**Kick-off: fishing bait dropper quadcopter**

We sell tackle to shore anglers through tackle shops. They want bait placed beyond casting distance, and boats are often banned where they fish. We need an entry-level quadcopter that carries bait out, drops it on a radio command and comes back. There is no camera. Plan for 5,000 a year.

**The job**
- Carry 1.5 kg on a baited line, or at least 0.4 litre of loose bait. The angler must be able to release either one without the other.
- Drop 700 m out and return on one charge.
- If the radio link fails, drop the load, fly home and land unaided.
- Land upright on firm, flat ground after any drop.
- Be visible on the way home after dark.

**Size, mass and power**
- At most 650 mm wide over the turning propellers, to launch from a small jetty.
- Packed with propellers on, it must fit our 550 x 220 x 160 mm tackle bag. Opening it out takes no tools.
- 980 g ready to fly, without bait.
- 15.2 V supply and 930 W peak. The battery must charge on our present charger, which has an XT60 lead.
- The angler changes the battery on the beach by hand.

**Surroundings and rules**
- Sea spray, light rain, sand and wet bait. It need not survive a ditching.
- The battery must pass the UN 38.3 transport tests.

**Money and means**
- Shop price is €399, so parts and assembly should stay under €150.
- We are a small plastics moulder with hand assembly benches. Our moulds do not reliably fill edges thinner than 0.8 mm.

## Design

## The load outweighs the craft

My mass budget is four rotors at 41 g, four arms at 72 g, shells 169 g, boards 60 g, battery 300 g and bait gear 142 g. That makes 1.12 kg, already over the 980 g asked. With 1.5 kg of bait it is 2.62 kg, or 25.7 N, so each rotor hovers at about 6.4 N. I want at least half as much again for wind. For landing I allow 20 N sideways on one foot, about 0.8 of the loaded weight.

Ideal hover power falls as propeller diameter grows: 200 mm propellers would need 25% more than 250 mm ones. I take 250 mm, with the motors on a 320 mm square. That is 570 mm across the discs, with 70 mm between neighbours.

A stock 2216 motor of 880 rpm/V drives each propeller directly, its shaft in two bearings. I estimate 9.6 N and 0.15 N m at 8,100 rpm. Scaled with the square of speed, 9,000 rpm gives 11.9 N and 0.185 N m, which is the motor's peak. Four rotors would then lift 47.6 N, 1.85 times the loaded weight; the 930 W cap leaves them 44 N together, about 1.7 times. The busiest rotor in loaded hover needs 6.8 N and 0.107 N m, against 0.14 N m rated.

The blades are glass-filled nylon. Their trailing edge is 0.8 mm thick, the least our moulds fill.

## Arms that fold round a long body

Fixed arms cannot work: even without propellers the pods span 355 mm, against a 220 mm bag. So the arms hinge.

A hinge that folds the arm upward would need a lock good for the lift moment, 12 N x 130 mm = 1.56 N m. A vertical hinge pin takes that moment itself and leaves mainly the motor's 0.185 N m to hold. All four arms therefore swing aft on vertical pins, the front pair by 110° beside the body and the rear pair by 60° behind the tail. Packed, with the blades along the arms, the craft is about 480 mm long, under 200 mm wide and 143 mm high.

Each hub sits between two body shells: the rear ones between belly and frame, the front ones between frame and lid. The rear arms therefore lie 20 mm lower, and their legs are shorter by the same amount.

The ears' mid-planes are 18.75 mm apart, so 1.56 N m puts 83 N on each, at most about 10 MPa of bearing pressure. I estimate 35 MPa in the arm's hub at full thrust, still to be tested.

## A click instead of a lock

Cold, wet hands should not have to find a catch. A 58 N spring in each hub presses a ridged acetal cam into notches in the upper ear. With 50° flanks at 6.6 mm radius it holds 58 x tan 50° x 0.0066 = 0.46 N m without friction, about 2.5 times the motor's peak. At the motor that is 3.5 N of push, easy by hand. It doesn't hold against a hard landing: 20 N aft on a foot is up to 20 N x 130 mm = 2.6 N m, and folds the arm. Moulded posts and the body stop the arm at each end.

## A door that must not stay hanging

Loose bait lies in a hopper under the belly, closed by one door, 50 mm from hinge to edge, and a fixed sill beside it. Open at a right angle, its lugs would hang 44 mm below the feet. A spring therefore carries it on to 190°, flat beside the hopper and clear of the ground. The cost is that the door can be opened only in the air.

I size the door for the full 15 N too, since sinkers may ride with the bait. A servo on the hinge would have to hold that at about 26 mm, or 0.39 N m, and a cheap micro servo stalls at 0.18 N m. So the door's free edge rests on two toes of a sliding acetal bolt, and the sill carries the load. The servo only slides the bolt. With 7.5 N on the toes, friction of 0.25 on two faces takes 3.75 N and the return spring 5.5 N. On a 6.5 mm horn that is 0.06 N m, a third of stall. Ramps on lugs and toes let the door snap shut by hand.

## A hook beside the door

Hanging the line on the door would tie the two drops together. The hook sits in the sill instead, outside the door, with its own servo. The line hangs 3.2 mm from the jaw's pin, so its pull helps to open the jaw. While the jaw is shut, the servo's crank stands at dead centre and carries no torque. Open by 72°, the finger's 50° ramp slopes down by 22° and the line slides off. I estimate 0.04 N m there, against 0.18 N m at stall.

The hook is 17.3 mm off the middle. 15 N there loads the rotors on its side with 6.8 N and the others with 6.0 N, which the controller can trim.

## Energy for one drop

I estimate 25 A in loaded hover and 7 A empty. At 5 m/s each leg of 700 m lasts 140 s: 0.97 Ah out and 0.27 Ah back, 1.2 Ah in all. A 3.3 Ah pack leaves room for wind and waiting. A 5 Ah pack of the same kind would add about 130 g to a craft that is already too heavy.

The cells are rated 20C, or 66 A. The controller limits each motor to 15 A from the rail, 60 A together, which is also the XT60's rating.

The pack slides in from the tail between guides and snaps home. About 6 N on each of two tabs frees it. Its case is welded shut, with a film over the gauge lamps and button. A management board inside protects and balances the cells.

## Materials, moulds and price

At 5,000 a year I choose moulds, whose cost has still to be set against the price, and I share them where I can. One arm and one cover serve all four corners, so each mould makes 20,000 a year. Carbon tubes would be stiff, but every arm would need a separate hub, pod and joints.

Arms are glass-filled nylon, for stiffness. Shells and legs are PC-ABS, the hopper and door ABS, the sliding pieces acetal, and the battery case flame-retardant PC-ABS. To save mass the hopper's walls are 1 mm, the legs' about 1.1 mm and the arms' 1.3 mm. Motors, servos, speed controller and connectors are stock.

## Wires, air and building order

Three 20 AWG wires run through each arm and round the spring in its hub, with a loop in the body for folding. Two 14 AWG leads join the battery plug to the controller. Air enters through the nose grille, crosses the boards and leaves by slots in the tail. Windows in the deck let it reach the battery. The satellite receiver sits aft under the lid, away from the battery leads.

Hand assembly goes upward: belly, rear folds, frame, speed controller, front folds. All fourteen power leads are soldered while the controller lies open, and their pads are to be varnished; then the flight board, lamps and lid go on. Each pivot pin is pressed into its lower ear, so it stands by itself while the fold is built. The hopper comes off with four screws, and loops in its servo leads let it down 35 mm to reach the plugs. Sill, bolt, hook and servos come out together after three more screws.

## Check against the brief

- **1.5 kg on the line:** lift to be tested. I reckon on 1.7 times the loaded weight in thrust on a charged pack under the 930 W cap. A nearly spent one, at 3.5 V a cell, gives 60 A x 14 V = 840 W and about 1.85 x (840 / 1,044)^(2/3) = 1.6 times, or 10.3 N a rotor. The busiest one then has only 10.3 / 6.8 = 1.5 times its share, with no margin over what I want. Unless the measured lift is better, the craft must turn for home with more charge left, or carry less. Hook, sill and hopper under a swinging load are to be tested.
- **0.4 litre of loose bait:** about 0.5 litre by estimate; to be tested.
- **Separate release:** met, with two servos.
- **700 m and back:** 1.2 of 3.3 Ah by estimate; endurance and radio range to be tested.
- **Return on a lost link:** to be tested.
- **Landing upright:** to be tested. On firm, flat ground the lowest piece, the hook's jaw, clears it by 5.5 mm, but the spring must hold the open door up in the rotors' downwash. Half of its 9 N mm goes on the door's own weight; whether the rest is enough has to be worked out. Drifting forward at touchdown can fold an arm, so before release the detent needs more grip or a lock, or the drift a limit that it can bear. Along an arm, 20 N on the foot puts 20 N x 98 mm = 1.96 N m on the pivot, more than full thrust does, so the thicker shells must be sized for that too. Soft sand may touch the jaw.
- **Visible after dark:** to be tested. The four red lamps face forward, so the angler sees them only on the way home.
- **650 mm wide:** met, 570 mm.
- **Tackle bag, no tools:** met, 480 x 200 x 143 mm.
- **980 g:** missed, at about 1.12 kg. The walls are already thin, so I ask the buyer: may it weigh this and what the thicker shells round the pivots add, or should it carry less, with smaller motors and battery?
- **15.2 V, 930 W:** missed so far on a fresh pack. The controller's own limit gives 60 A x 15.2 V = 912 W, but a fresh pack would reach 60 A x 17.4 V = 1,044 W. The flight board, which gets the sum of the currents, must therefore cap the total at 930 W, or 930 W / 17.4 V = 53 A on a fresh pack; that cap is still to be added. That leaves about 1.85 x (930 / 1,044)^(2/3) = 1.7 times the loaded weight in thrust.
- **Present charger:** to be tested. The XT60 fits, but the charger must reach the pack's 17.4 V.
- **Battery change by hand:** to be tested. About 6 N a tab frees the barbs, but the XT60's grip comes on top.
- **Spray, rain and sand:** to be tested. The body is vented, and the motors are unsealed. The air brings salt water onto the boards, so they must be coated with acrylic varnish, which isn't in the model yet, all but their sockets and the barometer's port; the controller's pads get their coat once the leads are soldered.
- **UN 38.3:** to be tested.
- **€150:** not costed; moulds, parts and assembly time have to be priced first. Shared arm moulds, stock motors and servos, and folds without locks serve it.

Two more weak spots remain. Loaded hover lasts only about 6.3 minutes to 80% discharge. The shells round the pivots stand full thrust only for short bursts: I estimate that their lasting limit is reached at 9.7 N on an arm, 1.4 times the busiest rotor's share in loaded hover. A gust can call for all 11.9 N, and a broken arm drops the craft. Lasting strength at full thrust is therefore missed: the shells there must bear 11.9 / 9.7 = 1.23 times as much. Which of the ears, walls and deck to thicken, and by how much, has to be worked out from the stress in each and proved by a load test; this adds mass.

## An arm could still break in the air

The model that follows doesn't have the thicker shells round the pivots. Their lack holds up its release, since a broken arm can bring the craft down on someone.

design.py (build123d, millimetres) builds the pieces and their assembly, and ends with product, the parts list, where each made piece names the folder of its shop programs. Its other words: bodies: what moves as one, the first standing still; joins: how the copies of a body hold; joints: a tree, each at 0 in the pose drawn; after: joints that move first; holds_by: the pair that keeps a setting, or hand, or load; flexible: thin and springy; stops: copies that meet at the end of a range; loops: pins that close a linkage; followers: pushed along until they touch; springs: their two ends; cables: drawn only; order: each copy with the way it comes from, and how far; show: about six seconds of the product at work; along: threaded on before the wire is fixed; carries: the load of its use; yearly: how many are made in a year; spec: the ratings, loads, sizes and flows of such a product; drives: what moves each axis; tools: tool points with their payload; balances: it walks, flies, swims or balances. Part 1 of 3:

FILE: design.py
"""Folding fishing quadcopter with a bait hopper and a line release.

x across, y along the body (lamps at -y), z up from the soles of the feet. The shells, the hopper and what
they house share the airframe's origin, under the middle of the four rotors.
"""
from functools import cache
from math import atan2, copysign, cos, degrees, radians, sin, tan

from build123d import *


HOVER = 44.1

# Mouldings and their screws
DRAFT, FINE_DRAFT, LEAST_DRAFT = 1, 0.75, 0.6
WALL, RIB, ROOT_R = 1.6, 1.2, 0.6
PLAY, LEAD_IN = 0.2, 0.3
BOSS, PILOT, PILOT_DEEP, CLEAR, WELL = 5, 2, 7.5, 2.8, 5.4  # for thread-forming screws 2.5 x 8
SMALL_BOSS, SMALL_PILOT, SMALL_DEEP, SMALL_CLEAR = 4.2, 1.6, 5.5, 2.2  # for thread-forming screws 2 x 6
LONG_DEEP = 6.5  # for 2 x 8 and 2 x 10

# Rotors and folds
ROTOR_PITCH = 320
ARM, ARM_SWEEP = 130, 30
FOLD = {-1: 110, 1: 90 - ARM_SWEEP}  # all fold aft: the front arms beside the body, the rear ones parallel behind it
PIVOT_X = ROTOR_PITCH / 2 - ARM * cos(radians(ARM_SWEEP))
PIVOT_Y = ROTOR_PITCH / 2 - ARM * sin(radians(ARM_SWEEP))
FRONT_ARM_Z, REAR_ARM_Z = 90.5, 70.5
CORNERS = {"front left": (1, -1), "front right": (-1, -1), "rear left": (1, 1), "rear right": (-1, 1)}
BLADES_AT = {"front left": 26, "front right": -56, "rear left": -55, "rear right": 56}

# Arm, from its pivot and its underside
ARM_W, ARM_H, ARM_WALL, ARM_FLOOR = 18, 13, 1.3, 1.3
HUB_D, HUB_H, HUB_WALL, HUB_WRAP = 23, 15.2, 1.5, 92  # the hub's wall ends HUB_WRAP degrees either side of the arm
TOWER_D, TOWER_H, SPRING_BORE, SLEEVE_D, SLEEVE_R = 15, 11.9, 12.3, 7.8, 0.3
HUB_FLOOR, HUB_RAMP, SPINE_T = 3, (12, 31), 1.4  # the hub's floor thins to the channel's along the ramp
SPINE_END, SPINE_LOW = 46, 2.5  # where the beam is a closed box the spine falls to a low rib, which leads the melt to the hub
HUB_WEBS, HUB_WEB_T, HUB_WEB_H = (42, 85), 2, 5  # degrees either side of the arm; the motor's wires pass over them
POD_D, POD_LOW, POD_TOP, POD_WALL = 35, -1.5, 14, 1.5
POD_FLOOR, MOTOR_Z, POD_RIB = 3.5, 6.5, (2.5, 5)
NECK_X, NECK_W, NECK_FLARE = 108, 21, 5
CHANNEL_END, WIRE_GATE = 112.4, 7
COVER_T, COVER_START, COVER_SCREWS, COVER_LIP, BOND = 1, 12, (26, 84), 3, 0.1

# Pivot and detent
PIN_D, PIN_HEAD_D, PIN_HEAD_H, PIN_NECK_D, PIN_NECK_L, PIN_BITE = 4, 8, 2, 4.6, 2.4, 0.09
PIN_KEY, PIN_SOCKET, PIN_THREAD_D, PIN_PITCH, PIN_END = 2.5, 2, 3, 0.5, 7  # a 2.5 mm hexagon key holds the pin while its nut is turned
NUT_AF, NUT_HEX_H, NUT_H = 5.5, 2.4, 4  # ISO 10511 M3, tightened to 0.6 N m
NUT_WASHER = (9, 3.2, 0.8)  # ISO 7093 M3: outside, bore, thickness
WASHER_D, WASHER_BORE, WASHER_T = 18, PIN_D + PLAY, 0.5
END_FLOAT, LOWER_EAR, UPPER_EAR = 0.3, 2.5, 3  # the detent's spring takes up the float, and keeps the hub down on its thrust washer
EAR_GAP = WASHER_T + HUB_H + END_FLOAT
PIN_GRIP = LOWER_EAR + EAR_GAP + UPPER_EAR  # to the pin's shoulder: the nut clamps its washer onto that, and no plastic
PIN_L = PIN_GRIP + PIN_END
STOP_R, STOP_H, STOP_GAP, OPEN_STOP, FOLDED_STOP = (9.9, 13.8), 6, 0.3, 36, 20  # the last three in degrees
CAM_D, CAM_T, KEY_W, KEY_L, KEY_FLOOR = 17.4, 1.8, 6, 7, 4.8  # the keys stay in their slots while the spring is free
LOBE_CREST, LOBE_H, LOBE_R, LOBE_FLANK, CAM_LIFT, NOTCH_SLACK = 1.6, 1.5, (5.2, 8), 50, 1.2, 0.4
CAM_Z = HUB_H + END_FLOAT - (LOBE_H - CAM_LIFT) - CAM_T
# 58 N on 50 degree flanks at 6.6 mm hold 0.45 N m without friction, well over twice a motor's peak, and pull an arm back from 8 degrees
DETENT_SPRING = dict(wire=1.4, outer=11.3, active_coils=3, free_length=15.4, fitted_length=CAM_Z - HUB_FLOOR)
RETURN_SPRING = dict(wire=0.5, outer=5, active_coils=11, free_length=23, fitted_length=17)  # 3.3 N on the shut bolt

# Legs
LEG_SEAT, LEG_SCREW_R = 1.5, 11.8
FLANGE_D, FLANGE_T, CUP_H = 30.6, 3, 4.6
FLANGE_CORE, FLANGE_LANDS = 1.4, (3, 6)  # pockets under the motor's screws, between lands for the pod's rests and bosses
LEG_D, LEG_TAPER, LEG_WALL = 19, 3.3, 1
FOOT_D, FOOT_H, FOOT_STEM, FOOT_GRIP, FOOT_BARB = 7, 2.5, 4, 1.8, 0.4

# Outrunner 2216
BELL_D, MOTOR_H, BASE_D, BASE_T, STATOR_D, STACK_H = 27.9, 28, 25.6, 3.5, 22, 16
STATOR_Z = 14  # the middle of the stack and of the magnets
SHAFT_D, STUD_D, STUD_L, MOTOR_TURN = 3, 6, 12, 45
MOTOR_HOLES = [(8, 0), (-8, 0), (0, 9.5), (0, -9.5)]  # M3 on the 16 x 19 cross
BEARING_D, BEARING_W, BEARING_Z = 7, 3, (1.5, 20)  # bearing 683

# Propeller 250 x 127: radius, chord, blade angle, thickness, leading edge's lead and height
BLADE = [(5, 9, 24, 4.2, 4, 7), (12.5, 12, 28, 4.2, 5.5, 8), (20, 20, 30, 3.5, 7.5, 9.2), (27.5, 27, 29, 3, 8.7, 9.8), (35, 30, 26, 2.8, 9, 9.8),
         (42.5, 29, 23, 2.6, 8.8, 9.6), (65, 23.5, 16.5, 2.1, 7.7, 9), (95, 16.8, 12, 1.7, 6.3, 8.3), (125, 10.5, 9, 1.4, 4.8, 7.8)]
BLADE_STEP = 7.5
CAMBER = 0.05  # the mean line's height as a share of the chord
BLADE_EDGE = 0.8  # the trailing edge is as thin as the mould fills
AEROFOIL = [(0, 0, 0), (0, 0, 1.3), (1 / 6, 2 / 3, 1), (0.5, 2, 1.1), (1, 0, 0)]  # Bezier poles, as shares of chord, camber and half thickness
SPINNER_D, SPINNER_H = 14.8, 18.2
HUB_NOTCHES, HUB_NOTCH = 6, (1.2, 2.4, 2.6)  # deep, wide, high
TAP_DEEP, TAP_DRILL, DRILL_DEEP, TAP_MOUTH = 13.6, 5, 16.7, 6.6  # M6, drilled to the tip

# Body shells; plans are the +x half, as corners (x, y, radius)
HALF_W, HALF_L = 31, 100
BELLY_Z, FRAME_Z, DECK_Z, LID_Z, SHOULDER_Z = 63.5, 86, 88, 106, 111
NOSE = [(0, -129.5, 140), (33, -125, 13), (45.5, -104, 4.5)]
FLANK = [(36, -99, 2), (36, -80, 3), (42.3, -72, 4.5), (44, -41, 4.5), (HALF_W, -28, 3), (HALF_W, HALF_L, 4.5)]
SPONSON = [(HALF_W, 47, 1), (44, 50, 3), (40.8, 79, 4), (39, 84, 4), (39, HALF_L, 5)]
COVE, COVE_Z = (9, 26), 61
LID_PROUD, LID_EDGE, SKIRT_END = 0.5, 3.5, -107.5
CROWN, CROWN_Z, CROWN_WALL = [(25, -102, 14), (28, -50, 60), (19, 80, 14)], 116, 1
KEEPER, HOUSING_TAB = (44.3, 47, -61, -43), (32.4, -60, -52, 3)
HUB_WINDOW, WINDOW_X = 83, 35.5  # the walls open round the hubs beyond this y and x
BUTTRESS_X, BUTTRESS_Y = 54.5, 80.5  # the wall before each rear hub backs the arm's stop and carries the upper ear; it stands out over the arm's root
BELLY_SCREWS = [(s * x, y) for x, y in ((23.5, -91), (36, 56)) for s in (1, -1)]
LID_SCREWS = [(s * x, y) for x, y in ((36, -54), (24, 89)) for s in (1, -1)]
SPIGOT = 0.8
VENTS, VENT_PITCH, VENT_W, VENT_H = 7, 5, 2.5, 9
DECK_WINDOWS = [(4, 22, -14, 28), (5, 22, 34, 74)]  # the air from the grille washes the battery through these

# Bezel and lamps
BEZEL_W, BEZEL_H, BEZEL_PROUD, LAMP_Z = 71, 9.2, 0.6, 93
LAMPS = [(s * x, y) for x, y in ((20.5, -124.4), (30, -122)) for s in (1, -1)]  # the backs of the lenses
LENS_D, LENS_L, LENS_WALL, LAMP_D = 7, 4.6, 1.2, 3
SLOTS, SLOT_PITCH, SLOT_W, SLOT_H = 10, 3, 1.6, 6.2
GRILLE_W, GRILLE_H, GRILLE_SUNK = 31.4, 7, 0.5  # the slots lie in a sunken field, which leaves a frame round them
PCB_T = 1.6
LAMP_BOARD, LAMP_BOARD_Y = (67, 12), -118.5

# Boards
STACK_Y, STACK_PITCH, STACK_Z, SPACER_H = -38, 30.5, 95, 4  # the 30.5 mm stack pattern
STACK_HOLES = [(x * STACK_PITCH / 2, y * STACK_PITCH / 2) for x in (1, -1) for y in (1, -1)]
ESC_SIZE, PAD_X, PAD_PITCH = 44, 19, 3.6
FLIGHT_BOARD, BOARD_SHIFT = (44, 66), -5  # its middle lies ahead of the stack's
GROMMET_HOLE, GROMMET_D, GROMMET_LIP = 5, 8, 1.5
FLIGHT_Z = STACK_Z + PCB_T + SPACER_H + GROMMET_LIP
SOCKETS = {"motors": (-3, 1), "gps": (12, 1), "hopper": (14, -1), "lamps": (2, -1)}  # x, and the edge
RADIO_AT, ANTENNA_SOCKET = (-11.5, 0), (-10.8, -6.5)
GPS_Y, GPS_Z, GPS_BOARD, GPS_PITCH, PATCH = 52, 98, (26, 38), 32, 25
GPS_POSTS = [(0, GPS_Y + s * GPS_PITCH / 2) for s in (1, -1)]
ANTENNA_D, ANTENNA_L, ANTENNA_CLIPS = 4, 44, (-8, 6, 20)
ANTENNA_X, ANTENNA_Y, ANTENNA_Z = 26.5, 81, 98  # in the tail and above the battery, facing the angler on the way out
HOPPER_LEAD, DECK_SLOT, PLUG_WAY = (20, -80.5), (14.5, -86), (10, 5)  # the deck's slot passes a six-way JST GH plug
HEADER, HEADER_PITCH, HEADER_PIN, HEADER_OUT, HEADER_TAIL = (5.08, 7.62), 2.54, 0.64, 6, 3  # pin header 2 x 3 at 2.54
HEADER_PINS = [(x * HEADER_PITCH / 2, y * HEADER_PITCH) for x in (1, -1) for y in (-1, 0, 1)]
JR_W, JR_L, JR_BEVEL, JR_Z = 7.9, 14, 1, BELLY_Z - 5  # JR servo plug, three-way; the two stand back to back, and out of the belly far enough to be gripped
HEADER_Z, PLUG_LEDGE, LEAD_SLOT = JR_Z + JR_L + 1, JR_Z - 0.3, (3.6, 8.8)  # the hopper's slot passes one plug at a time, and its edges keep the pair on their pins
REAR_WIRES, POWER_WIRES = (26.6, 29, 45, 56), (-8, 8, -99, -87)

# Battery
PACK_W, PACK_FRONT, PACK_END, PACK_WALL, PACK_NOSE = 50, -64, 117.5, 1.2, 2
PACK_Z, PACK_TOP, DIRECTOR = BELLY_Z + WALL + PLAY, FRAME_Z - 0.3, 0.3
CELLS, CELLS_Y = (46, 154, 16), 29  # the welded case leaves them 1.6 mm, a tenth, to swell, and 0.5 at each side
XT60, XT60_NOSE, XT60_POLES, XT60_Z = (15.5, 8), (13, 6, 7), 7.2, 79.3  # XT60 plug pair
XT60_FLANGE, XT60_FLANGE_Y = (27, 2, 12.4), PACK_FRONT - 7
SNAP_X, SNAP_SPLAY, SNAP_T, SNAP_ROOT, SNAP_H, BARB, FINGER_LIP = 26.3, 0.07, 2.6, 74, 12, 1.2, 2.5  # 6 N on each tab frees the barbs
BAY_MOUTH, MOUTH_CHAMFER, BAY_RIBS = SNAP_X + SNAP_T + SNAP_SPLAY * (HALF_L - SNAP_ROOT) + PLAY, 1.5, (-45, -18, 12)
EAR_RIBS, WEB, WEB_H, GUARD_T = (85.5, 90.5), 1.3, 17, 1.5
JAMB = HALF_L - WALL
GUARD = [(PACK_W / 2 + PLAY, 40), (PACK_W / 2 + PLAY, 64), (29.6, 71), (31, EAR_RIBS[1])]  # the wall between the battery and the rear motors' wires
FUNNEL = [(PACK_W / 2 + PLAY, EAR_RIBS[1]), (BAY_MOUTH, JAMB + 0.4)]  # rails that centre the battery's nose
GAUGE_BOARD, GAUGE_X = (40, 15), 1
GAUGE_LAMPS, GAUGE_BUTTON, GAUGE_RIBS, GAUGE_Z = (-7, -2, 3, 8), 16, (-10.6, 11.1), PACK_Z + PACK_WALL + GAUGE_BOARD[1] / 2
SWITCH_W, SWITCH_BODY_H, SWITCH_H, BUTTON_D, BUTTON_TRAVEL = 6, 3.5, 5.5, 3.5, 0.25  # tactile switch 6 x 6 x 5.5
OVERLAY, OVERLAY_R, OVERLAY_T, KEY_D = (-11.8, 22.8, 13.6), 2, 0.15, 8  # from x, to x, height; a film seals the lamps and the button in, and gives over the button's hole
OVERLAY_Y = PACK_END - 0.3
GAUGE_Y = OVERLAY_Y - 0.05 - SWITCH_H - PCB_T
SWITCH_SPAN, SWITCH_PITCH, SWITCH_LEG = 9, 4.5, 0.7

# Hopper and door
HOPPER_WALL, HOPPER_ROOF, HOPPER_DRAFT, MOUTH_Z = 1, 1.3, 2, 11
HOPPER_W, HOPPER_L, HOPPER_R = 61.4, 199.4, 1.7  # at the top, flush with the belly's foot
RIM, RIM_T = (-38.5, 35.5, -103.5, 103.5), 2
PEG_Z, GUIDE_D, HOPPER_SCREWS = 56, 3, [(x, y) for x in (8.5, -22) for y in (-46, 46)]
HINGE_X, HINGE_Z, WIRE_D, WIRE_TIP, KNUCKLE_D = -35.8, 8.3, 2, 0.5, 5
WIRE_BORES = {-1: WIRE_D - 0.02, 1: WIRE_D + PLAY}  # the wire slides in from the rear, and only its knurled tip bites, in the front knuckle
END_KNUCKLE, CRADLES_Y, CRADLE_L = 5, (-30, 30), 6
FINGER_L, DOOR_KNUCKLES = 4, (-92.2, -39.3, 39.3, 92.2)
DOOR_START, DOOR_W, DOOR_L, DOOR_T = 3, 50, 204, 1.4
BORDER_H, DOOR_RIB, DOOR_RIB_H = MOUTH_Z - HINGE_Z, 1, 1.4
DOOR_OPEN, DOOR_MOST = 98, 190  # its spring swings it on until it lies flat beside the hopper, clear of the ground
# Door spring: 9 N mm at the stop, twice the door's own moment, and 23 N mm when shut
COIL_WIRE, COIL_R, COIL_TURNS, COIL_PITCH, COIL_PRELOAD = 0.6, 1.5, 32, 0.65, 130
FIXED_LEG, DOOR_LEG, DOOR_LEG_RISE, ANCHOR_D, ANCHOR_H = 9.5, 12, 25, 1.1, 6
COIL_WRAP = 360 * COIL_TURNS + 90 + DOOR_LEG_RISE - DOOR_OPEN
COIL_L = COIL_PITCH * COIL_WRAP / 360
ANCHOR = (HINGE_X - COIL_R + (ANCHOR_D - COIL_WIRE) / 2, COIL_L / 2)

# Door latch
SILL_X, SILL_T, HOOD_WALL = HINGE_X + DOOR_W - 1.5, 1.6, 1.2
SILL_TOP = MOUTH_Z + SILL_T
SILL_OUT, SILL_END = 31.3, 100.3
HOOD_EAVE, HOOD_RIDGE = 16, 32.5  # its roof slopes at 45 degrees toward the door
LATCH_ROOM, HOOK_ROOM = (SILL_X - PLAY, -110, -60.7), (9.8, -35, 10)  # the servos' rooms inside their walls: from x, from y, to y
ROOM_WALL, ROOM_FOOT = 1, HOOD_EAVE - 2  # the walls are part of the hopper, and lap over the hood like a shingle
SILL_SCREW, HOOD_SCREWS, TAIL_SCREW = (27.6, 66), [(20.9, -63.2), (17, 7.6)], (18.5, 18.2)  # the last, as x and z, goes in through the hopper's rear wall
POST_D, POST_CORE, TAIL_SEAT = 5.5, 3.5, 101.5
CATCHES_Y, CATCH_W, CATCH_OUT, CATCH_Z, CATCH_LAP = (-58, 58), 5, 2.5, 9, 2.1  # so placed that the door's edge sags least
CATCH_RAMP, TOE_RAMP = 1.3, 1.6  # together longer than the lap, so that they meet wherever the door sits along its wire
TOE_W, TOE_Z, TOE_TOP, TOE_POST = 4, 6.2, CATCH_Z - 0.4, 2.8  # a toe passes under its lug even while the bolt lies against its hold-downs
HOLD_DOWNS = (-52, 30, 56)
BOLT_X, BOLT_SPINE, BOLT_WAIST, BOLT_T, BOLT_END, BOLT_TRAVEL = (17.6, 29.8), 27, (-48.6, 17.2), 2.5, 72, 4
BOLT_TOP, STUB_D, STUB_L = SILL_TOP + 0.1 + BOLT_T, 3.6, 2
TOE_X = HINGE_X + DOOR_W + 0.8
LATCH_SERVO, LATCH_TURN = (20.6, -88, 31), 38

# Micro servo, 13 g
SERVO_L, SERVO_W, SERVO_UP, SERVO_DOWN, SERVO_AXIS = 22.8, 12.2, 6.8, 15.9, 6.1
SERVO_EARS, SERVO_EAR_T, SERVO_HOLES = 32.3, 2.5, (8.6, -19.2)
COLLAR_D, COLLAR_TOP, SPLINE_D, SPLINE_TOP = 11.6, 10.8, 4.8, 13.8
HORN_R, HORN_W, HORN_T, HORN_TOP = 6.5, 4.4, 2.5, 15  # aluminium horn, tapped M2
LEAD_Z = 4 - SERVO_DOWN

# Line release, in the sill and outside the door: a crank on the servo's horn swings a jaw by its slot, and stands at dead centre while it is shut
JAW_X, JAW_Z, JAW_T, JAW_HUB, JAW_LEAN, JAW_SWING = 20.5, 13.5, 4, 6, 29, 72
FINGER_ROOT, FINGER_TOP, FINGER_R, THROAT_R = 18.3, 8.3, 8, 0.9  # the throat that the line lies in, and the finger's outside about the pin
TIP_X, TIP_Z, TIP_LAND, TIP_RAMP = 13.5, 11.2, 0.5, 50  # the finger turns up on a ramp, which slopes down by 22 degrees when the jaw is open
POCKET_LIP, POCKET_END, POCKET_LOW, POCKET_PLAY = 14.8, 15.3, 9.2, 0.1  # the case's nose closes over the tip and down both its sides
DOWEL_D, HOOK_PIN_L, CRANK_SLEEVE, CRANK_SCREW = 2, 8, (3, 4.5), (2, 8)  # the sleeve on the horn's screw runs in the jaw's slot
HOOK_TURN, CRANK_REACH, CRANK_CENTRES = 180 - JAW_SWING, HORN_R / tan(radians(JAW_SWING / 2)), HORN_R / sin(radians(JAW_SWING / 2))
HOOK_SERVO = (JAW_X - CRANK_CENTRES * sin(radians(JAW_SWING / 2 - JAW_LEAN)), -JAW_T / 2 - 0.3 - HORN_TOP, JAW_Z + CRANK_CENTRES * cos(radians(JAW_SWING / 2 - JAW_LEAN)))
CHEEK_X, CHEEK_Y, CHEEK_T, CHEEK_TOP, CHEEK_BOSS = (TIP_X - PLAY, 24), JAW_T / 2 + PLAY, 2, 15.2, 4.3
DOOR_RELIEF = 1.2  # the door's edge steps back round the case's nose
HOOK_FLOOR, HOOK_WALL, HOOK_WALL_TOP = SILL_TOP + 1.4, 1.2, 28
HOOK_SCREWS = [(20.8, -41), (24.3, 13.3)]
POST_FEET = SILL_TOP, CHEEK_TOP  # the rear hood screw clamps the hook's case too
LINE_X = FINGER_ROOT - THROAT_R - 0.1  # with 1.5 kg here the centre of mass is 10 mm off the rotors' middle


def polar(radius, angle):
    return radius * cos(radians(angle)), radius * sin(radians(angle))


def both_sides(half):
    return half + [(-x, y, r) for x, y, r in reversed(half) if x]


def rectangle(x0, x1, y0, y1, r=0):
    return [(x0, y0, r), (x1, y0, r), (x1, y1, r), (x0, y1, r)]


def outline(corners, z=0, inset=0):
    """A plan through corners (x, y, radius) at height z, drawn in by inset."""
    area = sum(a[0] * b[1] - b[0] * a[1] for a, b in zip(corners, corners[1:] + corners[:1]))
    with BuildSketch() as plan:
        Polygon(*[c[:2] for c in corners[::1 if area > 0 else -1]], align=None)
        for x, y, r in corners:
            if r:
                fillet(plan.vertices().sort_by_distance((x, y, 0))[0], r)
        if inset:
            offset(amount=-inset, kind=Kind.INTERSECTION)
    return Pos(0, 0, z) * plan.sketch


def block(x0, x1, y0, y1, root, tip, draft=FINE_DRAFT, mode=Mode.ADD):
    """A rib, pad or pocket that narrows from the height root to the height tip."""
    extrude(outline(rectangle(x0, x1, y0, y1), root), amount=tip - root, taper=draft, mode=mode)


def round_post(places, d, root, tip, draft=FINE_DRAFT, mode=Mode.ADD):
    """Bosses, pegs or bores of diameter d at the height tip, wider toward the height root."""
    height = abs(tip - root)
    with Locations(*[Location((x, y, (root + tip) / 2), (180 * (tip < root), 0, 0)) for x, y in places]):
        if draft:
            Cone(d / 2 + height * tan(radians(draft)), d / 2, height, mode=mode)
        else:
            Cylinder(d / 2, height, mode=mode)


def bore(places, d, z0, z1):
    round_post(places, d, z0, z1, 0, Mode.SUBTRACT)


def lead_in(places, d, mouth, inward):
    """A chamfer at the mouth of bores that run up (1) or down (-1) from it."""
    round_post(places, d - 0.2, mouth, mouth + inward * (LEAD_IN + 0.1), 45, Mode.SUBTRACT)


def pilot(places, d, mouth, end):
    bore(places, d, mouth, end)
    lead_in(places, d, mouth, 1 if end > mouth else -1)


def rod_y(x, z, d, y0, y1, mode=Mode.ADD):
    with Locations(Location((x, (y0 + y1) / 2, z), (90, 0, 0))):
        Cylinder(d / 2, abs(y1 - y0), mode=mode)


def turned(points):
    """The half section (radius, z) of a round piece."""
    with BuildSketch(Plane.XZ) as half:
        Polygon(*points, align=None)
    return half.sketch


def across_y(points, y0, y1, mode=Mode.ADD):
    """A section (x, z) carried from y0 to y1."""
    with BuildSketch(Plane.XZ.offset(-y1)) as section:
        Polygon(*points, align=None)
    extrude(section.sketch, amount=y1 - y0, dir=(0, -1, 0), mode=mode)


def across_x(points, x0, x1, mode=Mode.ADD):
    """A section (y, z) carried from x0 to x1."""
    with BuildSketch(Plane.YZ.offset(x0)) as section:
        Polygon(*points, align=None)
    extrude(section.sketch, amount=x1 - x0, dir=(1, 0, 0), mode=mode)


def round_header(size, grow, root, tip, mode=Mode.ADD):
    """A pad or pocket round the hopper's connector."""
    (x, y), wide, long = HOPPER_LEAD, size[0] / 2 + grow, size[1] / 2 + grow
    block(x - wide, x + wide, y - long, y + long, root, tip, mode=mode)


def plug_half(grow):
    """The section of the servo plug on the +x side, with its two bevels outward."""
    x, y = HEADER_PITCH + grow, JR_W / 2 + grow
    return [(x - JR_BEVEL, -y, 0), (x, JR_BEVEL - y, 0), (x, y - JR_BEVEL, 0), (x - JR_BEVEL, y, 0)]


def web(boss, end, floor):
    """A rib along x or y that ties a screw boss to a wall."""
    way = (Vector(end) - Vector(boss)).normalized()
    start, side = Vector(boss) + way * (BOSS / 2 - 0.5), Vector(abs(way.Y), abs(way.X)) * WEB / 2
    block(start.X - side.X, end[0] + side.X, start.Y - side.Y, end[1] + side.Y, floor, floor + WEB_H, LEAST_DRAFT)


def screw_bosses(places, floor, top):
    """Tall bosses with a pilot from above, cored out from below."""
    round_post(places, BOSS, floor, top)
    pilot(places, PILOT, top, top - PILOT_DEEP)
    round_post(places, 2.4, floor - 3, top - PILOT_DEEP - RIB, mode=Mode.SUBTRACT)


# ---- Folds, as the shells carry them

def heading(sx, sy):
    return degrees(atan2(sy * sin(radians(ARM_SWEEP)), sx * cos(radians(ARM_SWEEP))))


def pivots(sy):
    return [(sx * PIVOT_X, sy * PIVOT_Y) for sx in (1, -1)]


def ears(sy, z, thick, root):
    """A pair of hinge ears, each joined to its shell through the root corners (x, |y|)."""
    for sx in (1, -1):
        round_post([(sx * PIVOT_X, sy * PIVOT_Y)], HUB_D, z, z + thick, 0)
        extrude(outline([(sx * x, sy * y, 0) for x, y in root], z), amount=thick)


def arm_stops(sy, start, span, ear_top, root):
    """The posts that the hubs' walls meet; their angles count from the open arm, the way it folds."""
    for sx in (1, -1):
        corners = [polar(r, heading(sx, sy) + sx * a) for r, a in ((STOP_R[0], start), (STOP_R[1], start), (STOP_R[1], start + span), (STOP_R[0], start + span))]
        foot = outline([(sx * PIVOT_X + x, sy * PIVOT_Y + y, 0) for x, y in corners], root, (root - ear_top) * tan(radians(DRAFT)))
        extrude(foot, amount=ear_top + STOP_H - root, taper=DRAFT)


@cache
def lobe(grow, crest_radius, ease=0):
    """A ridge along x that widens with the radius, so that its whole flank bears; grow makes it longer and taller, and ease shifts one flank outward."""
    middle, sections = sum(LOBE_R) / 2, []
    for radius in (LOBE_R[0] - grow, LOBE_R[1] + grow):
        flank = lambda s, z: (s * (LOBE_CREST / 2 + (LOBE_H - z) / tan(radians(LOBE_FLANK)) + max(s * ease, 0)) * radius / middle, z)
        with BuildSketch(Plane.YZ.offset(radius)) as ridge:
            Polygon(flank(-1, 0), flank(1, 0), flank(1, LOBE_H + grow), flank(-1, LOBE_H + grow), align=None)
            if crest_radius:
                fillet(ridge.vertices().group_by(Axis.Y)[-1], crest_radius)
        sections.append(ridge.sketch)
    with BuildPart() as part:
        loft(sections, ruled=True)
    return part.part


def detent_notches(sy, z):
    """Grooves under the upper ears for the cams' lobes, open and folded; each is eased toward its stop."""
    for sx in (1, -1):
        for turn, way in ((0, -sx), (FOLD[sy], sx)):
            with Locations((sx * PIVOT_X, sy * PIVOT_Y, z + CAM_LIFT - LOBE_H)), PolarLocations(0, 2, heading(sx, sy) + sx * turn):
                add(lobe(PLAY, 0, way * NOTCH_SLACK), mode=Mode.SUBTRACT)


# ---- Body

@cache
def belly_form(wall):
    """The belly's outside, or with a wall the room in it."""
    with BuildPart() as form:
        plan = both_sides([(HALF_W, -HALF_L - COVE[0] - 2, 0), *SPONSON])
        extrude(outline(plan, FRAME_Z, wall), amount=BELLY_Z + wall - FRAME_Z, taper=DRAFT)
        with BuildSketch(Plane.YZ):  # the front sweeps forward into the nose
            with Locations((-HALF_L - COVE[0], COVE_Z)):
                Ellipse(COVE[0] + wall, COVE[1] + wall)
                Rectangle(20, 80, align=(Align.MAX, Align.CENTER))
        extrude(amount=2 * HALF_W, both=True, mode=Mode.SUBTRACT)
        fillet(form.edges().filter_by(lambda e: e.center().Y < 3 - HALF_L and e.bounding_box().size.Z > 10), 3 - wall)
        fillet(form.edges().group_by(Axis.Z)[0], 0.8)
    return form.part


def thin_wall(s, face, floor, top):
    """A wall on side s of the bay, outside the line of its face."""
    corners = face + [(x + GUARD_T, y - GUARD_T / 3) for x, y in reversed(face)]
    extrude(outline([(s * x, y, 0) for x, y in corners], floor), amount=top - floor, taper=LEAST_DRAFT)


def make_belly():
    floor, ear_top = BELLY_Z + WALL, REAR_ARM_Z - WASHER_T
    with BuildPart() as belly:
        add(belly_form(0))
        for s in (1, -1):  # buttresses before the rear hubs, windows for the hubs and their wires, and a tab under each front housing
            block(s * WINDOW_X, s * BUTTRESS_X, BUTTRESS_Y, PIVOT_Y - 5, FRAME_Z, ear_top - LOWER_EAR, DRAFT)
            block(s * WINDOW_X, s * (BUTTRESS_X + 5), HUB_WINDOW, HALF_L + 5, FRAME_Z + 1, ear_top, mode=Mode.SUBTRACT)
            block(s * (HALF_W - 1), s * HOUSING_TAB[0], *HOUSING_TAB[1:3], FRAME_Z, FRAME_Z - HOUSING_TAB[3])
        ears(1, ear_top - LOWER_EAR, LOWER_EAR, [(36, 84), (PIVOT_X, 84), (PIVOT_X, 99), (36, 99)])  # carried on under the hub
        add(belly_form(WALL), mode=Mode.SUBTRACT)
        arm_stops(1, -HUB_WRAP - STOP_GAP, -OPEN_STOP, ear_top, ear_top)
        arm_stops(1, FOLD[1] + HUB_WRAP + STOP_GAP, FOLDED_STOP, ear_top, floor)
        pilot(pivots(1), PIN_NECK_D - PIN_BITE, ear_top - LOWER_EAR, ear_top)
        block(-BAY_MOUTH - 0.1, BAY_MOUTH + 0.1, HALF_L - 5, HALF_L + 5, FRAME_Z + 1, floor, mode=Mode.SUBTRACT)  # battery mouth
        across_x([(HALF_L - 2 * MOUTH_CHAMFER, floor), (HALF_L, floor - MOUTH_CHAMFER / 2), (HALF_L, floor)], -PACK_W / 2 - 3, PACK_W / 2 + 3, Mode.SUBTRACT)
        for s in (1, -1):
            for y in BAY_RIBS:  # battery guides
                block(s * (PACK_W / 2 + PLAY), s * (HALF_W - 1), y - RIB / 2, y + RIB / 2, floor, floor + 12)
            thin_wall(s, GUARD, floor, FRAME_Z - PLAY)
            thin_wall(s, FUNNEL, floor, ear_top)
            block(s * (WINDOW_X - 1.7), s * (WINDOW_X - 0.1), PIVOT_Y - 1.5, JAMB + 0.3, floor, FRAME_Z - PLAY, LEAST_DRAFT)  # backs the jamb
            flange, y = XT60_FLANGE[0] / 2, XT60_FLANGE_Y  # slotted posts for the battery plug
            block(s * (flange - 2.4), s * (flange + 2), y - 2.9, y + 2.9, floor, FRAME_Z - 2)
            block(s * (flange - 4), s * (flange + 0.3), y - 1.25, y + 1.25, FRAME_Z, floor, mode=Mode.SUBTRACT)
            block(s * (flange - 2), s * (flange - 0.8), y - 1.6, y + 1.6, floor, XT60_Z - XT60_FLANGE[2] / 2)
        with BuildPart():  # webs let the bosses carry the shear between the shells, and ribs back the ears
            for x, y in BELLY_SCREWS:
                web((x, y), (x + copysign(10, x), y), floor)
                web((x, y), (x, y - 15), floor)
            for s in (1, -1):
                for y in EAR_RIBS:
                    block(s * (PACK_W / 2 + PLAY), s * 42, y - RIB / 2, y + RIB / 2, floor, ear_top)
            add(belly_form(WALL / 2), mode=Mode.INTERSECT)
        screw_bosses(BELLY_SCREWS, floor, FRAME_Z + SPIGOT)
        round_post(HOPPER_SCREWS, BOSS, BELLY_Z, PEG_Z)
        pilot(HOPPER_SCREWS, PILOT, PEG_Z, PEG_Z + PILOT_DEEP)
        round_post([(0, 0)], GUIDE_D, BELLY_Z, PEG_Z)  # the hopper's guide pin
        # The servos' plugs go up a chimney, whose bevels let them in one way only; the header is bonded into its top and shuts it
        round_header(HEADER, 2 * PLAY + RIB, floor, HEADER_Z + HEADER_PITCH)
        round_header(HEADER, BOND + 0.05, HEADER_Z + HEADER_PITCH, HEADER_Z, Mode.SUBTRACT)
        round_header(HEADER, -0.6, JR_Z + JR_L, HEADER_Z, Mode.SUBTRACT)
        for grow, deep, taper in ((PLAY + 0.05, JR_Z + JR_L - BELLY_Z, LEAST_DRAFT), (PLAY + LEAD_IN, LEAD_IN, 45)):
            extrude(Pos(*HOPPER_LEAD) * outline(both_sides(plug_half(grow)), BELLY_Z), amount=deep, taper=taper, mode=Mode.SUBTRACT)
    return belly.part


def make_frame():
    front_ear, rear_ear = FRONT_ARM_Z - WASHER_T, REAR_ARM_Z - WASHER_T + EAR_GAP
    walled = both_sides([(FLANK[0][0], -HUB_WINDOW - 8, 0), *FLANK[1:]])
    with BuildPart() as frame:
        extrude(outline(walled, DECK_Z), amount=LID_Z - DECK_Z, taper=FINE_DRAFT)
        with BuildPart(mode=Mode.SUBTRACT) as room:
            extrude(outline(walled, LID_Z, WALL + 0.1), amount=DECK_Z - LID_Z, taper=FINE_DRAFT)
            fillet(room.edges().group_by(Axis.Z)[0], ROOT_R)
        block(-50, 50, -HALF_L, -HUB_WINDOW, LID_Z, DECK_Z, mode=Mode.SUBTRACT)
        for k in range(VENTS):
            x = (k - (VENTS - 1) / 2) * VENT_PITCH
            block(x - VENT_W / 2, x + VENT_W / 2, HALF_L - 5, HALF_L + 5, LID_Z, LID_Z - VENT_H, mode=Mode.SUBTRACT)
        extrude(outline(both_sides(NOSE + FLANK[:-1] + SPONSON), FRAME_Z), amount=DECK_Z - FRAME_Z)
        ears(-1, front_ear - LOWER_EAR, LOWER_EAR, [(30, 74), (41, 74), (PIVOT_X + 5, 86), (PIVOT_X, 104), (30, 104)])  # carried on under the hub
        ears(1, rear_ear, UPPER_EAR, [(30, BUTTRESS_Y), (BUTTRESS_X, BUTTRESS_Y), (BUTTRESS_X, 99), (30, 99)])  # carried on over the hub
        detent_notches(1, rear_ear)
        arm_stops(-1, -HUB_WRAP - STOP_GAP, -OPEN_STOP, front_ear, DECK_Z)
        pilot(pivots(1), PIN_D + 0.1, rear_ear, LID_Z)
        pilot(pivots(-1), PIN_NECK_D - PIN_BITE, front_ear - LOWER_EAR, LID_Z)
        across_x([(HALF_L - 2 * MOUTH_CHAMFER, FRAME_Z), (HALF_L, FRAME_Z), (HALF_L, FRAME_Z + MOUTH_CHAMFER)], -PACK_W / 2 - 3, PACK_W / 2 + 3, Mode.SUBTRACT)
        with BuildPart():
            for x, y in LID_SCREWS:
                web((x, y), (x + copysign(8, x), y), DECK_Z)
                web((x, y), (x, y + (11 if y > 0 else -7)), DECK_Z)
            extrude(outline(walled, DECK_Z, WALL / 2), amount=LID_Z - DECK_Z, mode=Mode.INTERSECT)
        screw_bosses(LID_SCREWS, DECK_Z, LID_Z)
        round_post(BELLY_SCREWS, 8, DECK_Z, DECK_Z + SPIGOT)
        bore(BELLY_SCREWS, BOSS + PLAY, FRAME_Z, FRAME_Z + SPIGOT)
        bore(BELLY_SCREWS, CLEAR, FRAME_Z, LID_Z)
        # posts for the boards and clips for the antenna
        stack = [(x, STACK_Y + y) for x, y in STACK_HOLES]
        round_post(stack, 6, DECK_Z, STACK_Z)
        pilot(stack, 2.3, STACK_Z, DECK_Z)
        round_post(GPS_POSTS, SMALL_BOSS, DECK_Z, GPS_Z)
        pilot(GPS_POSTS, SMALL_PILOT, GPS_Z, GPS_Z - SMALL_DEEP)
        round_post(GPS_POSTS, 2, FRAME_Z, GPS_Z - SMALL_DEEP - RIB, mode=Mode.SUBTRACT)
        for x in ANTENNA_CLIPS:
            block(x - 0.9, x + 0.9, ANTENNA_Y - 3.8, ANTENNA_Y + 3.8, DECK_Z, ANTENNA_Z)
        with Locations(Location((0, ANTENNA_Y, ANTENNA_Z), (0, 90, 0))):
            Cylinder(ANTENNA_D / 2 + 0.03, ANTENNA_L, mode=Mode.SUBTRACT)
        for s in (1, -1):  # ribs that hold the lamp board and back the bezel
            block(s * 15.2, s * 16.4, -125, LAMP_BOARD_Y - 0.05, DECK_Z, DECK_Z + 6)
            block(s * 24.6, s * 25.8, LAMP_BOARD_Y + PCB_T + 0.05, -111, DECK_Z, DECK_Z + 8)
        with BuildSketch(Plane.XY.offset(FRAME_Z)):  # ways for cables and air
            for s in (1, -1):
                for x0, x1, y0, y1 in (REAR_WIRES, *DECK_WINDOWS):
                    with Locations((s * (x0 + x1) / 2, (y0 + y1) / 2)):
                        RectangleRounded(x1 - x0, y1 - y0, (x1 - x0) / 6)
            with Locations((0, sum(POWER_WIRES[2:]) / 2)):
                RectangleRounded(2 * POWER_WIRES[1], POWER_WIRES[3] - POWER_WIRES[2], 2)
            with Locations(DECK_SLOT):
                RectangleRounded(*PLUG_WAY, 0.8)
        extrude(amount=DECK_Z + ROOT_R - FRAME_Z, mode=Mode.SUBTRACT)
    return frame.part


@cache
def lid_form(wall):
    """The lid's outside, or with a wall the room in it."""
    with BuildPart() as form:
        extrude(outline(both_sides(NOSE + FLANK), DECK_Z, wall - LID_PROUD), amount=SHOULDER_Z - wall - DECK_Z, taper=DRAFT)
        fillet(form.edges().group_by(Axis.Z)[-1], LID_EDGE - wall)
        root, skin = SHOULDER_Z - 2, wall * CROWN_WALL / WALL
        extrude(outline(both_sides(CROWN), root, 1.4 * skin), amount=CROWN_Z - skin - root, taper=45)
        fillet(form.edges().group_by(Axis.Z)[-1], 6 - skin)
    return form.part


def nose_form(inset):
    with BuildPart() as form:
        extrude(outline(both_sides(NOSE + [(NOSE[-1][0], -90, 0)]), DECK_Z, inset - LID_PROUD), amount=LID_Z - DECK_Z, taper=DRAFT)
    return form.part


BEZEL_BACK = Plane.XZ.offset(116)


def bezel_window(grow):
    """The arch in the nose that the bezel fills, seen from the front."""
    with BuildSketch(BEZEL_BACK) as window:
        with Locations((0, DECK_Z)):
            Trapezoid(BEZEL_W + 0.2 + 2 * grow, LAMP_Z + BEZEL_H / 2 + grow - DECK_Z, 90 - DRAFT, align=(Align.CENTER, Align.MIN))
        fillet(window.vertices().group_by(Axis.Y)[-1], BEZEL_H / 2)
    return window.sketch


def make_lid():
    ear = FRONT_ARM_Z - WASHER_T + EAR_GAP
    with BuildPart() as lid:
        add(lid_form(0))
        ears(-1, ear, UPPER_EAR, [(34, 80), (PIVOT_X, 84), (PIVOT_X, 102), (34, 102)])
        add(lid_form(WALL), mode=Mode.SUBTRACT)
        block(-60, 60, SKIRT_END, 110, DECK_Z, LID_Z, mode=Mode.SUBTRACT)  # only the nose keeps its skirt
        extrude(bezel_window(0.1), amount=20, mode=Mode.SUBTRACT)
        detent_notches(-1, ear)
        pilot(pivots(-1), PIN_D + 0.1, ear, SHOULDER_Z)
        for s in (1, -1):
            block(s * (KEEPER[0] - 1.2), s * KEEPER[1], *KEEPER[2:], LID_Z, LID_Z + 3.5)  # keeper over the folded arm
            block(s * (KEEPER[0] + 0.2), s * KEEPER[1], *KEEPER[2:], LID_Z, LID_Z - 2)
            for y in (-15, 30, 75):  # tabs that locate the lid in the frame
                block(s * 26, s * (HALF_W - 1.8), y - RIB / 2, y + RIB / 2, SHOULDER_Z - 1.2, LID_Z - 2)
                block(s * 27, s * (HALF_W - 1), y - RIB / 2 + 0.1, y + RIB / 2 - 0.1, SHOULDER_Z - 2, LID_Z)
            x = s * 12  # holds the lamp board down
            block(x - RIB / 2, x + RIB / 2, LAMP_BOARD_Y - 2, LAMP_BOARD_Y + 4, SHOULDER_Z - 1, DECK_Z + LAMP_BOARD[1] + PLAY)
        round_post(LID_SCREWS, WELL + 2.6, SHOULDER_Z - 1, LID_Z)
        round_post(LID_SCREWS, WELL, SHOULDER_Z + 1, LID_Z + WALL, mode=Mode.SUBTRACT)
        bore(LID_SCREWS, CLEAR, LID_Z, SHOULDER_Z)
    return lid.part

def make_bezel():
    face, back = BEZEL_BACK, WALL + 0.1
    with BuildPart() as flange:  # lies behind the lid's skirt
        with BuildSketch(face):
            with Locations((0, LAMP_Z + BEZEL_H / 2 + 0.8)):
                Rectangle(34, 4)
        extrude(amount=20)
        add(nose_form(back), mode=Mode.INTERSECT)
        add(nose_form(back + RIB + 0.3), mode=Mode.SUBTRACT)
    with BuildPart() as pad:
        with BuildSketch(face):
            with Locations((0, LAMP_Z)):
                SlotOverall(BEZEL_W - 0.6, BEZEL_H - 0.6)
        extrude(amount=20, taper=LEAST_DRAFT)
        add(nose_form(-BEZEL_PROUD), mode=Mode.INTERSECT)
        with BuildPart(mode=Mode.SUBTRACT):
            with BuildSketch(face):
                with Locations((0, LAMP_Z)):
                    RectangleRounded(GRILLE_W, GRILLE_H, 0.8)
            extrude(amount=20)
            add(nose_form(GRILLE_SUNK - BEZEL_PROUD), mode=Mode.SUBTRACT)
    with BuildPart() as bezel:
        extrude(bezel_window(0), amount=20, taper=LEAST_DRAFT)
        add(nose_form(0), mode=Mode.INTERSECT)
        add(pad.part)
        add(nose_form(back + 0.6), mode=Mode.SUBTRACT)
        add(flange.part)
        with BuildSketch(face):
            with Locations((0, LAMP_Z)), GridLocations(SLOT_PITCH, 0, SLOTS, 1):
                RectangleRounded(SLOT_W, SLOT_H, 0.4)
        extrude(amount=20, mode=Mode.SUBTRACT)
        for x, y in LAMPS:
            rod_y(x, LAMP_Z, LENS_D + 0.1, y + 6, y - 8, Mode.SUBTRACT)
    return bezel.part


def make_lamp_lens():
    with BuildPart() as lens:
        round_post([(0, 0)], LENS_D, 0, LENS_L, 0)
        fillet(lens.edges().group_by(Axis.Z)[-1], 1.6)
        chamfer(lens.edges().group_by(Axis.Z)[0], LEAD_IN)
        round_post([(0, 0)], LENS_D - 2 * LENS_WALL - 0.3, 0, LENS_L - LENS_WALL - 0.2, 2, Mode.SUBTRACT)
    return lens.part


# ---- Arms

def arm_section(x, width, low, top):
    lean = (top - low) * tan(radians(DRAFT))
    with BuildSketch(Plane.YZ.offset(x)) as section:
        Polygon((lean - width / 2, low), (width / 2 - lean, low), (width / 2, top), (-width / 2, top), align=None)
        fillet(section.vertices().group_by(Axis.Y)[0], 0.6)
    return section.sketch


def make_arm():
    hub, pod, seat = [(0, 0)], [(ARM, 0)], ARM_H - COVER_T
    bosses, legs = [(x, 0) for x in COVER_SCREWS], [(ARM, s * LEG_SCREW_R) for s in (1, -1)]
    with BuildPart() as arm:
        block(0, ARM, -ARM_W / 2, ARM_W / 2, ARM_H, 0, DRAFT)
        fillet(arm.edges().filter_by(Axis.X).group_by(Axis.Z)[0], 1.2)
        loft([arm_section(NECK_X - NECK_FLARE, ARM_W - 0.8, 0.4, ARM_H - 0.4), arm_section(NECK_X, NECK_W, POD_LOW, POD_TOP),
              arm_section(ARM, NECK_W, POD_LOW, POD_TOP)], ruled=True)  # the neck flares into the pod
        with BuildPart() as cup:
            round_post(pod, POD_D - 0.4, POD_TOP, POD_LOW, DRAFT)
            fillet(cup.edges().group_by(Axis.Z)[0], 0.6)
        revolve(turned([(0, 0), (HUB_D / 2 - 0.25, 0), (HUB_D / 2, ARM_H), (HUB_D / 2 - 0.03, HUB_H), (0, HUB_H)]), Axis.Z)
        # wire channel, and the way round the spring tower
        with BuildPart(mode=Mode.SUBTRACT) as channel:
            block(4, CHANNEL_END, ARM_WALL - ARM_W / 2, ARM_W / 2 - ARM_WALL, HUB_H, ARM_FLOOR, DRAFT)
            fillet(channel.edges().filter_by(Axis.X).group_by(Axis.Z)[0], ROOT_R)
        across_y([(0, 1), (0, HUB_FLOOR), (HUB_RAMP[0], HUB_FLOOR), (HUB_RAMP[1], ARM_FLOOR), (HUB_RAMP[1], 1)], 1 - ARM_W / 2, ARM_W / 2 - 1)
        with BuildPart(mode=Mode.SUBTRACT) as well:
            round_post(hub, HUB_D - 0.4 - 2 * HUB_WALL, HUB_H, HUB_FLOOR, DRAFT)
            fillet(well.edges().group_by(Axis.Z)[0], ROOT_R)
        opening = [(0, 0, 0), *[(*polar(HUB_D, a), 0) for a in (HUB_WRAP, 180, -HUB_WRAP)]]
        extrude(outline(opening), amount=HUB_H, taper=DRAFT, mode=Mode.SUBTRACT)
        round_post(hub, HUB_D - 4, 0, HUB_FLOOR, 0)
        # The spring's tower carries the sleeve into the beam: by the spine at full height, and by webs to the hub's wall
        round_post(hub, TOWER_D, HUB_FLOOR, TOWER_H)
        with BuildPart():
            block(TOWER_D / 2 - 1, CHANNEL_END + 0.5, -SPINE_T / 2, SPINE_T / 2, ARM_FLOOR, seat)
            across_y([(HUB_RAMP[1], seat), (SPINE_END, SPINE_LOW), (ARM, SPINE_LOW), (ARM, seat)], -SPINE_T, SPINE_T, Mode.SUBTRACT)
        with BuildSketch(Plane.XY.offset(HUB_FLOOR)) as webs:
            for angle in HUB_WEBS:
                with Locations(*[Rot(0, 0, s * angle) * Pos(HUB_D / 2 - 0.8, 0) for s in (1, -1)]):
                    Rectangle((HUB_D - TOWER_D) / 2, HUB_WEB_T, align=(Align.MAX, Align.CENTER))
        extrude(webs.sketch, amount=HUB_WEB_H - HUB_FLOOR, taper=DRAFT)
        with BuildPart(mode=Mode.SUBTRACT) as spring_room:
            round_post(hub, SPRING_BORE, TOWER_H, HUB_FLOOR)
            round_post(hub, SLEEVE_D, HUB_FLOOR, HUB_H, LEAST_DRAFT, Mode.SUBTRACT)
            fillet(spring_room.edges().group_by(Axis.Z)[0], SLEEVE_R)
        lead_in(hub, SPRING_BORE + 0.25, TOWER_H, -1)
        block(-KEY_W / 2 - 0.15, KEY_W / 2 + 0.15, -TOWER_D / 2 - 1, TOWER_D / 2 + 1, TOWER_H, KEY_FLOOR, LEAST_DRAFT, Mode.SUBTRACT)
        round_post(hub, SLEEVE_D, HUB_FLOOR, HUB_H, LEAST_DRAFT)  # the sleeve bears on the pin over the hub's whole height
        pilot(hub, PIN_D + 0.1, 0, HUB_H)
        round_post(bosses, SMALL_BOSS, ARM_FLOOR, seat)
        pilot(bosses, SMALL_PILOT, seat, seat - 7)
        # motor seat above, leg seat below
        round_post(pod, POD_D - 2 * POD_WALL, POD_TOP, MOTOR_Z, DRAFT, Mode.SUBTRACT)
        round_post(pod, FLANGE_D + PLAY, POD_LOW, POD_FLOOR, DRAFT, Mode.SUBTRACT)
        block(ARM + POD_D / 2 - POD_RIB[0], ARM + POD_D / 2 - 1, -POD_RIB[1] / 2, POD_RIB[1] / 2, MOTOR_Z, POD_TOP)  # leads the melt from the gate to the floor
        block(CHANNEL_END - 2, ARM - 10, -WIRE_GATE / 2, WIRE_GATE / 2, POD_TOP, MOTOR_Z, mode=Mode.SUBTRACT)
        round_post(legs, SMALL_BOSS, POD_FLOOR, LEG_SEAT)
        for s in (1, -1):
            block(ARM - RIB / 2, ARM + RIB / 2, s * LEG_SCREW_R, s * (FLANGE_D / 2 + 0.6), POD_FLOOR, LEG_SEAT)
            block(ARM + s * 7, ARM + s * (FLANGE_D / 2 + 0.6), -1.2, 1.2, POD_FLOOR, LEG_SEAT)  # rests across the screws' line
        pilot(legs, SMALL_PILOT, LEG_SEAT, LEG_SEAT + LONG_DEEP)
        with Locations(Location((ARM, 0, MOTOR_Z), (0, 0, MOTOR_TURN))):
            Hole(4)
            with Locations(*MOTOR_HOLES):
                Hole(1.6)
    return arm.part


def make_arm_cover():
    """Its lips are bonded to the channel's walls, which makes the arm a closed box; the screws hold it while the bond cures."""
    half = ARM_W / 2 - ARM_WALL - BOND - 0.05
    with BuildPart() as cover:
        block(COVER_START, CHANNEL_END - PLAY, -half, half, COVER_T, -COVER_LIP, DRAFT)
        with BuildPart(mode=Mode.SUBTRACT) as groove:
            block(0, ARM, RIB - half, half - RIB, -COVER_LIP, 0, DRAFT)
            fillet(groove.edges().filter_by(Axis.X).group_by(Axis.Z)[-1], ROOT_R)
        bore([(x, 0) for x in COVER_SCREWS], SMALL_CLEAR, 0, COVER_T)
    return cover.part


def leg_length(arm_z):
    return arm_z + LEG_SEAT - FOOT_H


def leg(length):
    top, slope = LEG_D / 2, tan(radians(LEG_TAPER))
    tip = top - (length - FLANGE_T) * slope
    with BuildPart() as part:
        revolve(turned([(top - LEG_WALL, 0), (FLANGE_D / 2, 0), (FLANGE_D / 2, -FLANGE_T), (FLANGE_D / 2 - 0.05, -CUP_H), (FLANGE_D / 2 - 1.15, -CUP_H),
                        (FLANGE_D / 2 - 1.25, -FLANGE_T), (top, -FLANGE_T), (tip, -length), (FOOT_STEM / 2, -length),
                        (FOOT_STEM / 2, FOOT_GRIP - length), (tip - LEG_WALL, FOOT_GRIP - length)]), Axis.Z)
        fillet(part.edges().group_by(Axis.Z)[0].sort_by(SortBy.LENGTH)[-1], 0.6)
        fillet(part.edges().filter_by(GeomType.CIRCLE).filter_by_position(Axis.Z, -FLANGE_T - 0.1, 0.1 - FLANGE_T).sort_by(SortBy.RADIUS)[0], 0.3)
        with BuildSketch() as pockets:
            Circle(FLANGE_D / 2 - RIB)
            Circle(top + 0.2, mode=Mode.SUBTRACT)
            Rectangle(FLANGE_D, FLANGE_LANDS[0], mode=Mode.SUBTRACT)
            Rectangle(FLANGE_LANDS[1], FLANGE_D, mode=Mode.SUBTRACT)
            fillet(pockets.vertices(), ROOT_R)
        extrude(pockets.sketch, amount=-FLANGE_CORE, taper=DRAFT, mode=Mode.SUBTRACT)
        bore([(0, s * LEG_SCREW_R) for s in (1, -1)], SMALL_CLEAR, -FLANGE_T, 0)
    return part.part


def make_front_leg():
    return leg(leg_length(FRONT_ARM_Z))


def make_rear_leg():
    return leg(leg_length(REAR_ARM_Z))


def make_foot():
    stem, neck = FOOT_STEM / 2, FOOT_H + FOOT_GRIP
    with BuildPart() as foot:
        revolve(turned([(0, 0), (FOOT_D / 2 - 0.1, 0), (FOOT_D / 2, FOOT_H), (stem, FOOT_H), (stem, neck),
                        (stem + FOOT_BARB, neck), (stem + FOOT_BARB, neck + 0.5), (stem - 0.5, neck + 2), (0, neck + 2)]), Axis.Z)  # barb
        fillet(foot.edges().group_by(Axis.Z)[0], 1.2)
    return foot.part


def make_pivot_pin():
    """A shoulder screw with a hexagon socket. Its knurled neck only keeps it standing in the lower ear while the fold is built on it."""
    head, neck, r, end = PIN_HEAD_D / 2, PIN_NECK_D / 2, PIN_D / 2, PIN_THREAD_D / 2
    with BuildPart() as pin:
        revolve(turned([(0, -PIN_HEAD_H), (head - 0.4, -PIN_HEAD_H), (head, 0.4 - PIN_HEAD_H), (head, 0), (neck, 0), (neck, PIN_NECK_L - LEAD_IN), (r, PIN_NECK_L),
                        (r, PIN_GRIP), (end, PIN_GRIP), (end, PIN_L - 0.4), (end - 0.4, PIN_L), (0, PIN_L)]), Axis.Z)
        with BuildSketch(Plane.XY.offset(-PIN_HEAD_H)):
            RegularPolygon(PIN_KEY / 2, 6, major_radius=False)
        extrude(amount=PIN_SOCKET, mode=Mode.SUBTRACT)
    return pin.part


def make_thrust_washer():
    with BuildPart() as washer:
        with BuildSketch():
            Circle(WASHER_D / 2)
            Circle(WASHER_BORE / 2, mode=Mode.SUBTRACT)
        extrude(amount=WASHER_T)
    return washer.part


def make_detent_cam():
    hub, half = [(0, 0)], KEY_W / 2
    with BuildPart() as cam:
        round_post(hub, TOWER_D, 0, -KEY_L, LEAST_DRAFT)
        round_post(hub, SPRING_BORE, -KEY_L, 0, LEAST_DRAFT, Mode.SUBTRACT)
        keys = [(half + 0.05, 0), (half - 0.02, 0.6 - KEY_L), (half - 0.6, -KEY_L)]  # with a lead-in at the lower end
        across_y(keys + [(-x, z) for x, z in reversed(keys)], -CAM_D / 2, CAM_D / 2, Mode.INTERSECT)
        round_post(hub, CAM_D, 0, CAM_T, 0)
        with Locations((0, 0, CAM_T)), PolarLocations(0, 2):
            add(lobe(0, 1))
        pilot(hub, SLEEVE_D + 0.4, 0, CAM_T)
    return cam.part


def coil(wire, outer, fitted_length, **_):
    with BuildPart() as spring:
        with BuildSketch():
            Circle(outer / 2)
            Circle(outer / 2 - wire, mode=Mode.SUBTRACT)
        extrude(amount=fitted_length)
    return spring.part


def make_detent_spring():
    return coil(**DETENT_SPRING)


def make_return_spring():
    return coil(**RETURN_SPRING)


# ---- Propellers

def blade_section(hand, radius, chord, angle, thick, lead, height):
    """An undercambered aerofoil with a round nose; hand is 1 for a blade that turns anticlockwise."""
    back, down = polar(chord, angle)
    upper, lower = ([(hand * (lead - along * back), height - along * down + camber * CAMBER * chord + side * (half * (thick - BLADE_EDGE / 3) + along * BLADE_EDGE) / 2)
                     for along, camber, half in AEROFOIL] for side in (1, -1))
    with BuildSketch(Plane.YZ.offset(radius)) as section:
        with BuildLine():
            Bezier(*lower)
            Line(lower[-1], upper[-1])
            Bezier(*reversed(upper))
        make_face()
    return section.sketch


def blade_rows():
    """The blade's sections at even steps from root to tip."""
    rows = [BLADE[0]]
    for a, b in zip(BLADE, BLADE[1:]):
        steps = round((b[0] - a[0]) / BLADE_STEP)
        rows += [[u + (v - u) * k / steps for u, v in zip(a, b)] for k in range(1, steps + 1)]
    return rows


@cache
def blade(hand):
    with BuildPart() as part:
        loft([blade_section(hand, *row) for row in blade_rows()])
    return part.part


def propeller(hand):
    r = SPINNER_D / 2
    with BuildPart() as part:
        with BuildSketch(Plane.XZ):
            with BuildLine():
                Polyline((0, SPINNER_H), (0, 0), (r - 0.1, 0), (r, 4.5), (r - 0.1, SPINNER_H - r + 0.1))
                RadiusArc((r - 0.1, SPINNER_H - r + 0.1), (0, SPINNER_H), 0.1 - r)
            make_face()
        revolve(axis=Axis.Z)
        with PolarLocations(0, 2):
            add(blade(hand))
        deep, wide, high = HUB_NOTCH
        with PolarLocations(r, HUB_NOTCHES):
            Box(2 * deep, wide, high, align=(Align.CENTER, Align.CENTER, Align.MIN), mode=Mode.SUBTRACT)
        thread, core = STUD_D / 2, TAP_DRILL / 2  # handed so that the motor's torque tightens it
        revolve(turned([(0, 0), (TAP_MOUTH / 2, 0), (thread, TAP_MOUTH / 2 - thread), (thread, TAP_DEEP), (core, TAP_DEEP),
                        (core, DRILL_DEEP - 0.3 * TAP_DRILL), (0, DRILL_DEEP)]), Axis.Z, mode=Mode.SUBTRACT)
    return part.part


def make_propeller_ccw():
    return propeller(1)


def make_propeller_cw():
    return propeller(-1)


# ---- Hopper, door and latch

@cache
def hopper_form(wall):
    spread = (BELLY_Z - MOUTH_Z) * tan(radians(HOPPER_DRAFT))
    x, y = HOPPER_W / 2 + spread, HOPPER_L / 2 + spread
    with BuildPart() as form:
        extrude(outline(rectangle(-x, x, -y, y), MOUTH_Z, wall), amount=BELLY_Z - wall * HOPPER_ROOF / HOPPER_WALL - MOUTH_Z, taper=HOPPER_DRAFT)
        fillet(form.edges().filter_by(lambda e: e.bounding_box().size.Z > 10), HOPPER_R - wall)
        fillet(form.edges().group_by(Axis.Z)[-1], 0.4 if wall else 0.8)
    return form.part


def knuckle_section(y, top):
    """A round-bottomed lug about the hinge wire."""
    with BuildSketch(Plane.XZ.offset(-y)) as lug:
        with Locations((HINGE_X, HINGE_Z)):
            Circle(KNUCKLE_D / 2)
            Rectangle(KNUCKLE_D, top - HINGE_Z, align=(Align.CENTER, Align.MIN))
    return lug.sketch


def wire_slot(x, z, y0, y1, way):
    """A saddle for the hinge wire, open upward (way 1) or downward."""
    half = (WIRE_D + PLAY) / 2
    rod_y(x, z, 2 * half, y0, y1, Mode.SUBTRACT)
    block(x - half, x + half, y0, y1, z, z + way * KNUCKLE_D, 0, Mode.SUBTRACT)
